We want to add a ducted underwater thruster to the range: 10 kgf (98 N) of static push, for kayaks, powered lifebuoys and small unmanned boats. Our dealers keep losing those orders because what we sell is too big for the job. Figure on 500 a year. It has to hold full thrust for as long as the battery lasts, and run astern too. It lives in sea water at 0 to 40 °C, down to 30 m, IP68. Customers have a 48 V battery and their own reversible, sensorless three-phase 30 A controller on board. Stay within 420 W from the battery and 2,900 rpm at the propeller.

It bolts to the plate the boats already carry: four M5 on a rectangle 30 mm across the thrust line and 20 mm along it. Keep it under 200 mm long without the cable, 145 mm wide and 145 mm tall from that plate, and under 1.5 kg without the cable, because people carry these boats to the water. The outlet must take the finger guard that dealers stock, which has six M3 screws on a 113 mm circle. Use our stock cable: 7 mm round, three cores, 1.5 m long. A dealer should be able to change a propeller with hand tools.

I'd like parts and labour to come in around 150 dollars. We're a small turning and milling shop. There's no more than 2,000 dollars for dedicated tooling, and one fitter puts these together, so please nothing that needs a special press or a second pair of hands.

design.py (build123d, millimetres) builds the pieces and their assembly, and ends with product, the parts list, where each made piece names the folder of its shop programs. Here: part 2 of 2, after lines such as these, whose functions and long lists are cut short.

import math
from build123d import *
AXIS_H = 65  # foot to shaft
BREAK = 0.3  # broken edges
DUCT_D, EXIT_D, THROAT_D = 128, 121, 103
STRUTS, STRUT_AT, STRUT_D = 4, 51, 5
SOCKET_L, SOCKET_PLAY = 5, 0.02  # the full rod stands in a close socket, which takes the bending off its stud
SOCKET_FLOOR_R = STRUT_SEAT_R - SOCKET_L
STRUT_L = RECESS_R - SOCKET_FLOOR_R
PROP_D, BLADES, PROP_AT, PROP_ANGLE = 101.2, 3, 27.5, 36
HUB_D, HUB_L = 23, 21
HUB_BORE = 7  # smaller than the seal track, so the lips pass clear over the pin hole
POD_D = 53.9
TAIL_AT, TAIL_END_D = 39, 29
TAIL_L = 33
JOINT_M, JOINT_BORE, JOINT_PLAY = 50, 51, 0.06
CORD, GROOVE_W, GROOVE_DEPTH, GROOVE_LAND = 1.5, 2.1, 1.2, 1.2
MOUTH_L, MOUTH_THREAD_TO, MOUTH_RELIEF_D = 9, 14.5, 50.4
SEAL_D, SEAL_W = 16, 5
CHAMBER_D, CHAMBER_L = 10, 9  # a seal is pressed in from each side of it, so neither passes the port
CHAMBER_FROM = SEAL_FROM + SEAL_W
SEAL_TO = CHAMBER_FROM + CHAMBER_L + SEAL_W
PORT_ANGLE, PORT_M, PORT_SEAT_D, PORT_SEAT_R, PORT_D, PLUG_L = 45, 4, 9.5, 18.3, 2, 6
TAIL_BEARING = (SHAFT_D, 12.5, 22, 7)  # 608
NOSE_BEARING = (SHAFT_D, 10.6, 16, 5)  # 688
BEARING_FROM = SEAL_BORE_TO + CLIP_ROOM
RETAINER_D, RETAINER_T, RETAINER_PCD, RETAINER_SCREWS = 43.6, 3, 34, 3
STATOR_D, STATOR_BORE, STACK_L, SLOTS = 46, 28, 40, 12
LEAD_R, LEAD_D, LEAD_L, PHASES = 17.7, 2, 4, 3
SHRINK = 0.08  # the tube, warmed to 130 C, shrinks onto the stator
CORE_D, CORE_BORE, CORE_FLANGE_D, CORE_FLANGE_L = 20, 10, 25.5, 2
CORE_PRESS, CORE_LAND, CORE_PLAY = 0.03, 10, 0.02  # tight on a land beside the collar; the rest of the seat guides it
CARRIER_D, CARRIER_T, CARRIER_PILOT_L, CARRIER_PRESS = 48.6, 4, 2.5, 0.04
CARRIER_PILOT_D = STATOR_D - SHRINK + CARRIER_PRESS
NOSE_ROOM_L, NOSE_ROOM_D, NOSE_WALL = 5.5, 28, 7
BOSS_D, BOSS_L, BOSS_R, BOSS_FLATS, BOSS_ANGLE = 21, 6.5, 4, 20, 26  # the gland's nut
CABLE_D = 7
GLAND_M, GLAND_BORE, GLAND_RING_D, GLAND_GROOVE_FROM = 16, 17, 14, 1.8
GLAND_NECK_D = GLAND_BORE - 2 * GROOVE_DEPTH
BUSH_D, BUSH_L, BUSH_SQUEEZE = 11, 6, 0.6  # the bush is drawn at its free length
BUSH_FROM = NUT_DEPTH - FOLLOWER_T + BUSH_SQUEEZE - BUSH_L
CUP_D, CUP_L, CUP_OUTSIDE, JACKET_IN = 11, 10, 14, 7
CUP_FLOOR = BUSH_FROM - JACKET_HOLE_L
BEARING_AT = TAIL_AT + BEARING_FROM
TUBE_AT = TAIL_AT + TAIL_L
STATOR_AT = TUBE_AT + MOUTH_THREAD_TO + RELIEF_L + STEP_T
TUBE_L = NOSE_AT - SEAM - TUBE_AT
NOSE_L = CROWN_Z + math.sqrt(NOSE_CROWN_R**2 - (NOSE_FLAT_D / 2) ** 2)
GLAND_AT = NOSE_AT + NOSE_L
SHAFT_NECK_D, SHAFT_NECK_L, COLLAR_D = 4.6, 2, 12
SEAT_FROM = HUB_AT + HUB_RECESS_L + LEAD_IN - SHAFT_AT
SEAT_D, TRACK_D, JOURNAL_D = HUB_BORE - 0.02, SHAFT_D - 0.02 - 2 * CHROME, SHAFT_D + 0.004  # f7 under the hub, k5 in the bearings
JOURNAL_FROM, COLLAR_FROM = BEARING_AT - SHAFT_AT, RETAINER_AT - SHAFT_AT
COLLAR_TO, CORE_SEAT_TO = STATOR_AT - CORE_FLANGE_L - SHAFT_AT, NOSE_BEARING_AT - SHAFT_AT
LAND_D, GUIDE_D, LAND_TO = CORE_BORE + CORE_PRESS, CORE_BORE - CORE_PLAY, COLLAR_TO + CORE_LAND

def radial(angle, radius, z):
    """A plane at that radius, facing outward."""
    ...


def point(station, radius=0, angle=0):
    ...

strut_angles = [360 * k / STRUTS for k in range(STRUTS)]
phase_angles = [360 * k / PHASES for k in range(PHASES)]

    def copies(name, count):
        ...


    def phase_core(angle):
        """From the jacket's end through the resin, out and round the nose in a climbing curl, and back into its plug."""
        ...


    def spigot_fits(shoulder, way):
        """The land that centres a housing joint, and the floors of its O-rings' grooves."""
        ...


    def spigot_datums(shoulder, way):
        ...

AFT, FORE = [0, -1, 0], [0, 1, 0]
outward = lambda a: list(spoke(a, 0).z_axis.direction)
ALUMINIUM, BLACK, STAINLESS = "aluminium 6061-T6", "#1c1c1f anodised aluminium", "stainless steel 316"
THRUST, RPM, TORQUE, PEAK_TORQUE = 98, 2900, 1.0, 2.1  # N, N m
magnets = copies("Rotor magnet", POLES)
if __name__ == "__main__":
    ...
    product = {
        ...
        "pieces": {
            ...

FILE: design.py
            "Rotor magnet": {"bought": "arc magnet NdFeB N42SH, R12.9 x R10.1 x 40, 35.7 degrees", "material": "neodymium", "finish": "nickel", "grams": 6},
            "Tail bearing inner ring": {"bought": "BEARING 608"},
            "Tail bearing outer ring": {"bought": "BEARING 608"},
            "Nose bearing inner ring": {"bought": "BEARING 688"},
            "Nose bearing outer ring": {"bought": "BEARING 688"},
            "Wave washer": {"bought": "wave spring washer for a 16 mm bearing, 15.6 x 12.8 x 0.2, 1.9 high when free, 20 N at 0.9", "material": "spring steel", "finish": "bright steel", "grams": 0.1, "flexible": True},
            "Shaft circlip": {"bought": "shaft circlip DIN 471 8 x 0.8, groove 7.6 x 0.9", "material": "spring steel", "finish": "blackened spring steel", "grams": 0.24, "flexible": True},
            "Seal circlip": {"bought": "bore circlip DIN 472 16 x 1, groove 16.8 x 1.1, stainless A4", "material": STAINLESS, "finish": "stainless steel", "grams": 0.6, "flexible": True},
            "Shaft seal": {"bought": "rotary shaft seal 8 x 16 x 5, FKM, stainless spring, 5 bar", "material": "rubber FKM", "finish": "brown rubber", "grams": 1.8},
            "Housing O-ring": {"bought": "ORING 48x1.5", "material": "rubber NBR"},
            "Gland O-ring": {"bought": "ORING 14x1.5", "material": "rubber NBR"},
            "Gland bush": {"bought": "sealing insert for an M16 cable gland, 7 x 11 x 6, 60 Shore A", "material": "rubber NBR", "finish": "black rubber", "grams": 0.4},
            "Drive pin": {"bought": "ISO2338 3x14", "material": STAINLESS, "finish": "stainless steel"},
            "Hub washer": {"bought": "ISO7089 M6", "material": STAINLESS, "finish": "stainless steel"},
            "Duct washer": {"bought": "ISO7089 M3", "material": STAINLESS, "finish": "stainless steel"},
            "Duct screw": {"bought": "ISO4762 M3x6", "material": STAINLESS, "finish": "stainless steel"},
            "Retainer screw": {"bought": "ISO4762 M3x8", "material": STAINLESS, "finish": "stainless steel"},
            "Clamp bolt": {"bought": "ISO4762 M4x18", "material": STAINLESS, "finish": "stainless steel"},
            "Clamp washer": {"bought": "small washer ISO 7092 for M4, 4.3 x 8 x 0.5, stainless A4", "material": STAINLESS, "finish": "stainless steel", "grams": 0.14},
            "Clamp nut": {"bought": "ISO4032 M4", "material": STAINLESS, "finish": "stainless steel"},
            "Fill plug": {"bought": "ISO7380 M4x6", "material": STAINLESS, "finish": "stainless steel"},
            "Plug sealing washer": {"bought": "NYLON M4"},
            "Phase socket": {"bought": "bullet connector 3.5 mm, female, 35 A, in heat-shrink", "material": "gold-plated brass in heat-shrink", "finish": "blue plastic", "grams": 0.4},
            "Phase plug": {"bought": "bullet connector 3.5 mm, male, 35 A, in heat-shrink", "material": "gold-plated brass in heat-shrink", "finish": "blue plastic", "grams": 0.4},
            "Potting": {"bought": "polyurethane potting resin", "material": "polyurethane resin", "finish": "black plastic", "grams": 0.8},
        },
        "bodies": {
            "pod": ["Motor tube-1"],
            "propeller": ["Shaft-1", "Propeller-1", "Cap nut-1", "Hub washer-1", "Drive pin-1", "Rotor core-1", *magnets, "Magnet sleeve-1", "Shaft circlip-1",
                          *copies("Tail bearing inner ring", 2), "Nose bearing inner ring-1"],
        },
        "joins": [
            ["Stator stack-1", "Motor tube-1", "press"],  # a shrink fit
            ["Clamp bracket-1", "Motor tube-1", "clamp"],  # drawn before its bolts close the ring
            ["Bearing carrier-1", "Motor tube-1", "press"], ["Rotor core-1", "Shaft-1", "press"], ["Nose bearing inner ring-1", "Shaft-1", "press"],
            *[[c, "Shaft-1", "press"] for c in copies("Tail bearing inner ring", 2)],
            *[[c, "Tail housing-1", "press"] for c in copies("Shaft seal", 2)],  # rim and lip are drawn as fitted, without their squeeze
            *[[c, other, "glue"] for c in magnets for other in ("Rotor core-1", "Magnet sleeve-1")],
            *[[c, "Stator windings-1", "solder"] for c in copies("Phase socket", PHASES)],
            *[[f"Phase plug-{k + 1}", f"Phase socket-{k + 1}", "press"] for k in range(PHASES)],  # the plugs grip by their spring fingers
            ["Potting-1", "Cable gland-1", "glue"],
        ],
        "joints": [{"name": "spin", "type": "hinge", "on": "pod", "moves": "propeller", "at": point(BEARING_AT + TAIL_BEARING[3]), "axis": FORE}],
        "drives": [{"joint": "spin", "by": ["Stator stack-1", "Rotor core-1"], "rated": TORQUE, "peak": PEAK_TORQUE, "speed": RPM * 6}],
        # Supply: 48 V from the vehicle's battery, 8.8 A at full thrust, through its 25 A fuse and kill switch to a reversible sensorless 30 A controller outside the thruster.
        # Motor: phases U, V and W on the three 14 AWG cores of the 1.5 m TPU cable; 119 rpm/V, 0.081 N m/A, 0.52 ohm and 0.50 mH between leads when warm. There is no brake, encoder, sensor or board.
        # The rated point is 2,900 rpm at 13.2 A in the winding and 420 W; the supply reaches it down to 37 V.
        # The controller is set to 2,900 rpm at most and to 27 A, the peak torque, which is for starting; it cuts out after one second above 15.8 A.
        # Only the cable's first 0.35 m is drawn, and it ends in bare leads at the controller
        "cables": [
            {"d": CABLE_D, "finish": "black rubber", "through": [
                ["pod", point(GLAND_AT + CUP_FLOOR - JACKET_IN), FORE], ["pod", point(GLAND_AT + BOSS_L + 5), FORE],
                ["pod", [35, 265, 40], [0.6, 0.73, -0.32]], ["pod", [122, 345, 13], [0.85, 0.5, -0.16]], ["pod", [225, 390, CABLE_D / 2], [0.95, 0.3, 0]]]},
            *[phase_core(a) for a in phase_angles],
        ],
        "tolerances": {  # the sizes hold after coating
            "Tail housing": {"general": "ISO 2768-mK", "datums": spigot_datums(TAIL_L, 1), "features": [
                *spigot_fits(TAIL_L, 1),
                {"at": [0, 0, BEARING_FROM + TAIL_BEARING[3]], "d": TAIL_BEARING[2], "size": "H6", "position": 0.02, "ra": 0.8},
                *[{"at": [0, 0, z - SEAL_W / 2], "d": SEAL_D, "size": "H8", "position": 0.03, "ra": 1.6} for z in (CHAMBER_FROM, SEAL_TO)],
                *[{"at": list(radial(a, SOCKET_FLOOR_R + SOCKET_L / 2, STRUT_AT - TAIL_AT).origin), "d": STRUT_D, "size": "H8"} for a in strut_angles]]},
            "Motor tube": {"general": "ISO 2768-fH", "datums": [[0, POD_D / 2 - 2 * BREAK, 0], [0, JOINT_BORE / 2, MOUTH_L / 2]], "features": [
                *[{"at": [0, 0, z], "d": JOINT_BORE, "size": "H7", "ra": 0.8} for z in (MOUTH_L / 2, TUBE_L - MOUTH_L / 2)],
                {"at": [0, 0, STATOR_AT + STACK_L / 2 - TUBE_AT], "d": STATOR_D - SHRINK, "size": "JS7", "position": 0.04},
                {"at": [0, POD_D / 2, TUBE_L / 2], "size": "h9"}]},
            "Nose cap": {"general": "ISO 2768-fH", "datums": spigot_datums(0, -1), "features": [
                *spigot_fits(0, -1), {"at": [0, 0, NOSE_L - NOSE_WALL / 2], "d": GLAND_BORE, "size": "H8", "ra": 0.8}]},
            "Cable gland": {"general": "ISO 2768-fH", "features": [
                {"at": [0, (GLAND_BORE - JOINT_PLAY) / 2, GLAND_GROOVE_FROM / 2 - NOSE_WALL], "size": "js8"},
                {"at": [0, GLAND_NECK_D / 2, GLAND_GROOVE_FROM + GROOVE_W / 2 - NOSE_WALL], "size": "h9", "ra": 1.6},
                {"at": [0, 0, BUSH_FROM + BUSH_L / 2], "d": BUSH_D, "size": "H9", "ra": 1.6}]},
            "Bearing carrier": {"general": "ISO 2768-fH", "datums": [[0, CARRIER_D / 2 - 2 * BREAK, CARRIER_PILOT_L], [0, CARRIER_PILOT_D / 2, CARRIER_PILOT_L / 2]], "features": [
                {"at": [0, CARRIER_PILOT_D / 2, CARRIER_PILOT_L / 2], "size": "js7"},
                {"at": [0, 0, 0], "d": NOSE_BEARING[2], "size": "H7", "position": 0.02, "ra": 0.8}]},
            "Shaft": {"general": "ISO 2768-fH", "datums": [[0, JOURNAL_D / 2, JOURNAL_FROM + TAIL_BEARING[3]], [0, COLLAR_D / 2 - 1, COLLAR_FROM]], "features": [
                {"at": [0, SEAT_D / 2, SEAT_FROM + HUB_L / 2], "size": "js7"},
                {"at": [0, TRACK_D / 2, JOURNAL_FROM - CHAMBER_L], "size": "js6", "position": 0.02, "ra": 0.3},
                {"at": [0, JOURNAL_D / 2, JOURNAL_FROM + TAIL_BEARING[3]], "size": "js5"}, {"at": [0, JOURNAL_D / 2, CORE_SEAT_TO + NOSE_BEARING[3] / 2], "size": "js5"},
                {"at": [0, LAND_D / 2, COLLAR_TO + CORE_LAND / 2], "size": "js6"}]},
            "Rotor core": {"general": "ISO 2768-fH", "features": [{"at": [0, 0, STACK_L / 2], "d": CORE_BORE, "size": "H7"}, {"at": [0, CORE_D / 2, STACK_L / 2], "size": "h8"}]},
            "Propeller": {"general": "ISO 2768-fH", "features": [{"at": [0, 0, 0], "d": HUB_BORE, "size": "H7"}]},
            "Strut": {"general": "ISO 2768-fH", "datums": [[STRUT_D / 2 - BREAK, 0, 0]], "features": [
                {"at": [0, (STRUT_D - SOCKET_PLAY) / 2, SOCKET_L / 2], "size": "js8"}, {"at": [0, STRUT_D / 2 - 2 * BREAK, STRUT_L], "place": 0.03}]},
        },
        # Thread lock goes on the cap nut (1 N m), the clamp bolts (1.2), the duct and retainer screws (0.5) and the struts (0.8).
        # It fills the struts' sockets to the brim, so the rods bear at once and no water reaches the bare aluminium.
        # A low-strength grade locks the gland nut (2 N m) and the tail housing (15, by pins in two sockets); the nose cap (6, by its spanner holes) is greased.
        # Grease fills the seal chamber and holds the wave washer in its pocket.
        # Barrier paste covers the bare aluminium in the hub, the fill port and the outer circlip's groove; neither grease nor paste is drawn
        # The rotor, drilled at its flange, and the propeller, dressed on the blades' backs, are each balanced to G 6.3.
        # The rotor enters the stator on a mandrel, screwed into the shaft's nose end, that runs through the wave washer and the carrier's bore.
        # The gland is potted on the bench with its cup upward: the bush round the jacket closes the cup's bottom.
        # The nose cap slides along the cable and turns round the gland, which is held still and clear of its pocket until the nut draws it in.
        # The pieces with threads turn as they go in
        "order": [
            {"group": "rotor", "steps": [
                {"put": ["Shaft-1"]},
                {"put": ["Rotor core-1"], "from": FORE, "travel": 55},
                *[{"put": [magnet], "from": FORE, "travel": 50} for magnet in magnets],
                {"put": ["Magnet sleeve-1"], "from": FORE, "travel": 50},
                {"put": ["Nose bearing inner ring-1", "Nose bearing outer ring-1"], "from": FORE, "travel": 10},
                {"put": ["Bearing retainer-1"], "from": AFT, "travel": 75},
                {"put": ["Tail bearing inner ring-2", "Tail bearing outer ring-2"], "from": AFT, "travel": 75},
                {"put": ["Tail bearing inner ring-1", "Tail bearing outer ring-1"], "from": AFT, "travel": 65},
                {"put": ["Shaft circlip-1"], "from": AFT, "travel": 60}]},
            {"group": "tail", "steps": [
                {"put": ["Tail housing-1"]},
                {"put": ["Shaft seal-1"], "from": FORE, "travel": 40},
                {"put": ["Seal circlip-1"], "from": FORE, "travel": 35},
                {"put": ["@rotor"], "from": FORE, "travel": 80},
                {"put": copies("Retainer screw", RETAINER_SCREWS), "from": FORE, "travel": 70},
                {"put": ["Shaft seal-2"], "from": AFT, "travel": 40},
                {"put": ["Seal circlip-2"], "from": AFT, "travel": 35},
                {"put": ["Plug sealing washer-1"], "from": outward(PORT_ANGLE), "travel": 15},
                {"put": ["Fill plug-1"], "from": outward(PORT_ANGLE), "travel": 20},
                {"put": ["Housing O-ring-1"], "from": FORE, "travel": 70},
                {"put": ["Housing O-ring-2"], "from": FORE, "travel": 70}]},
            {"group": "carrier", "steps": [{"put": ["Bearing carrier-1"]}, {"put": ["Wave washer-1"], "from": AFT, "travel": 10}]},
            {"group": "nose", "steps": [
                {"put": ["Nose cap-1"]}, {"put": ["Housing O-ring-3"], "from": AFT, "travel": 20}, {"put": ["Housing O-ring-4"], "from": AFT, "travel": 20}]},
            {"group": "gland", "steps": [
                {"put": ["Cable gland-1"]},
                {"put": ["Gland bush-1"], "from": FORE, "travel": 12},
                {"put": ["Gland follower-1"], "from": FORE, "travel": 8},
                {"put": ["Potting-1"], "in_place": "poured"},
                {"put": ["Gland O-ring-1"], "from": FORE, "travel": 15}]},
            {"group": "stator", "steps": [{"put": ["Stator stack-1", "Stator windings-1"]}, {"put": copies("Phase socket", PHASES), "from": FORE, "travel": 10}]},
            {"put": ["Motor tube-1"]},
            {"put": ["@stator"], "from": FORE, "travel": 75},
            {"put": ["@carrier"], "from": FORE, "travel": 30},
            {"put": ["@tail"], "from": AFT, "travel": 70},
            {"put": copies("Phase plug", PHASES), "from": FORE, "travel": 25},
            {"put": ["@gland"], "from": FORE, "travel": 25},
            {"put": ["@nose"], "from": FORE, "travel": 40},
            {"put": ["Gland nut-1"], "from": FORE, "travel": 10},
            {"put": ["Duct-1"], "from": AFT, "travel": 70},
            *[step for k, a in enumerate(strut_angles) for step in (
                {"put": [f"Strut-{k + 1}"], "from": outward(a), "travel": 60},
                {"put": [f"Duct washer-{k + 1}"], "from": outward(a), "travel": 10},
                {"put": [f"Duct screw-{k + 1}"], "from": outward(a), "travel": 15})],
            {"put": ["Drive pin-1"], "from": outward(PROP_ANGLE), "travel": 15},
            {"put": ["Propeller-1"], "from": AFT, "travel": 45},
            {"put": ["Hub washer-1"], "from": AFT, "travel": 25},
            {"put": ["Cap nut-1"], "from": AFT, "travel": 25},
            {"put": ["Clamp bracket-1"], "from": FORE, "travel": 85},
            {"put": copies("Clamp washer", 4)[:2], "from": [-1, 0, 0], "travel": 10},
            {"put": copies("Clamp bolt", 2), "from": [-1, 0, 0], "travel": 25},
            {"put": copies("Clamp washer", 4)[2:], "from": [1, 0, 0], "travel": 10},
            {"put": copies("Clamp nut", 2), "from": [1, 0, 0], "travel": 15},
        ],
        "show": [{"move": {"spin": 1440}, "seconds": 3.5}, {"move": {"spin": 0}, "seconds": 2.5}],
        "stands": False,
        "mounted": ["Clamp bracket-1"],  # by the vehicle's four M5 bolts
        "carries": [{"on": ["Propeller-1"], "newtons": THRUST, "way": FORE}],
        "spec": {"size": [DUCT_D, GLAND_AT + BOSS_L, AXIS_H + DUCT_D / 2], "grams": 1350, "volts": 48, "watts": 420, "rpm": RPM, "ip": 68, "depth_m": 30,
                 "use": "boat, wet, sea water", "celsius": [0, 40],
                 "loads": [{"on": "Propeller-1", "newtons": THRUST, "way": FORE}, {"on": "Duct-1", "newtons": THRUST / 2, "way": FORE}, {"joint": "spin", "newton_metres": PEAK_TORQUE}]},
    }
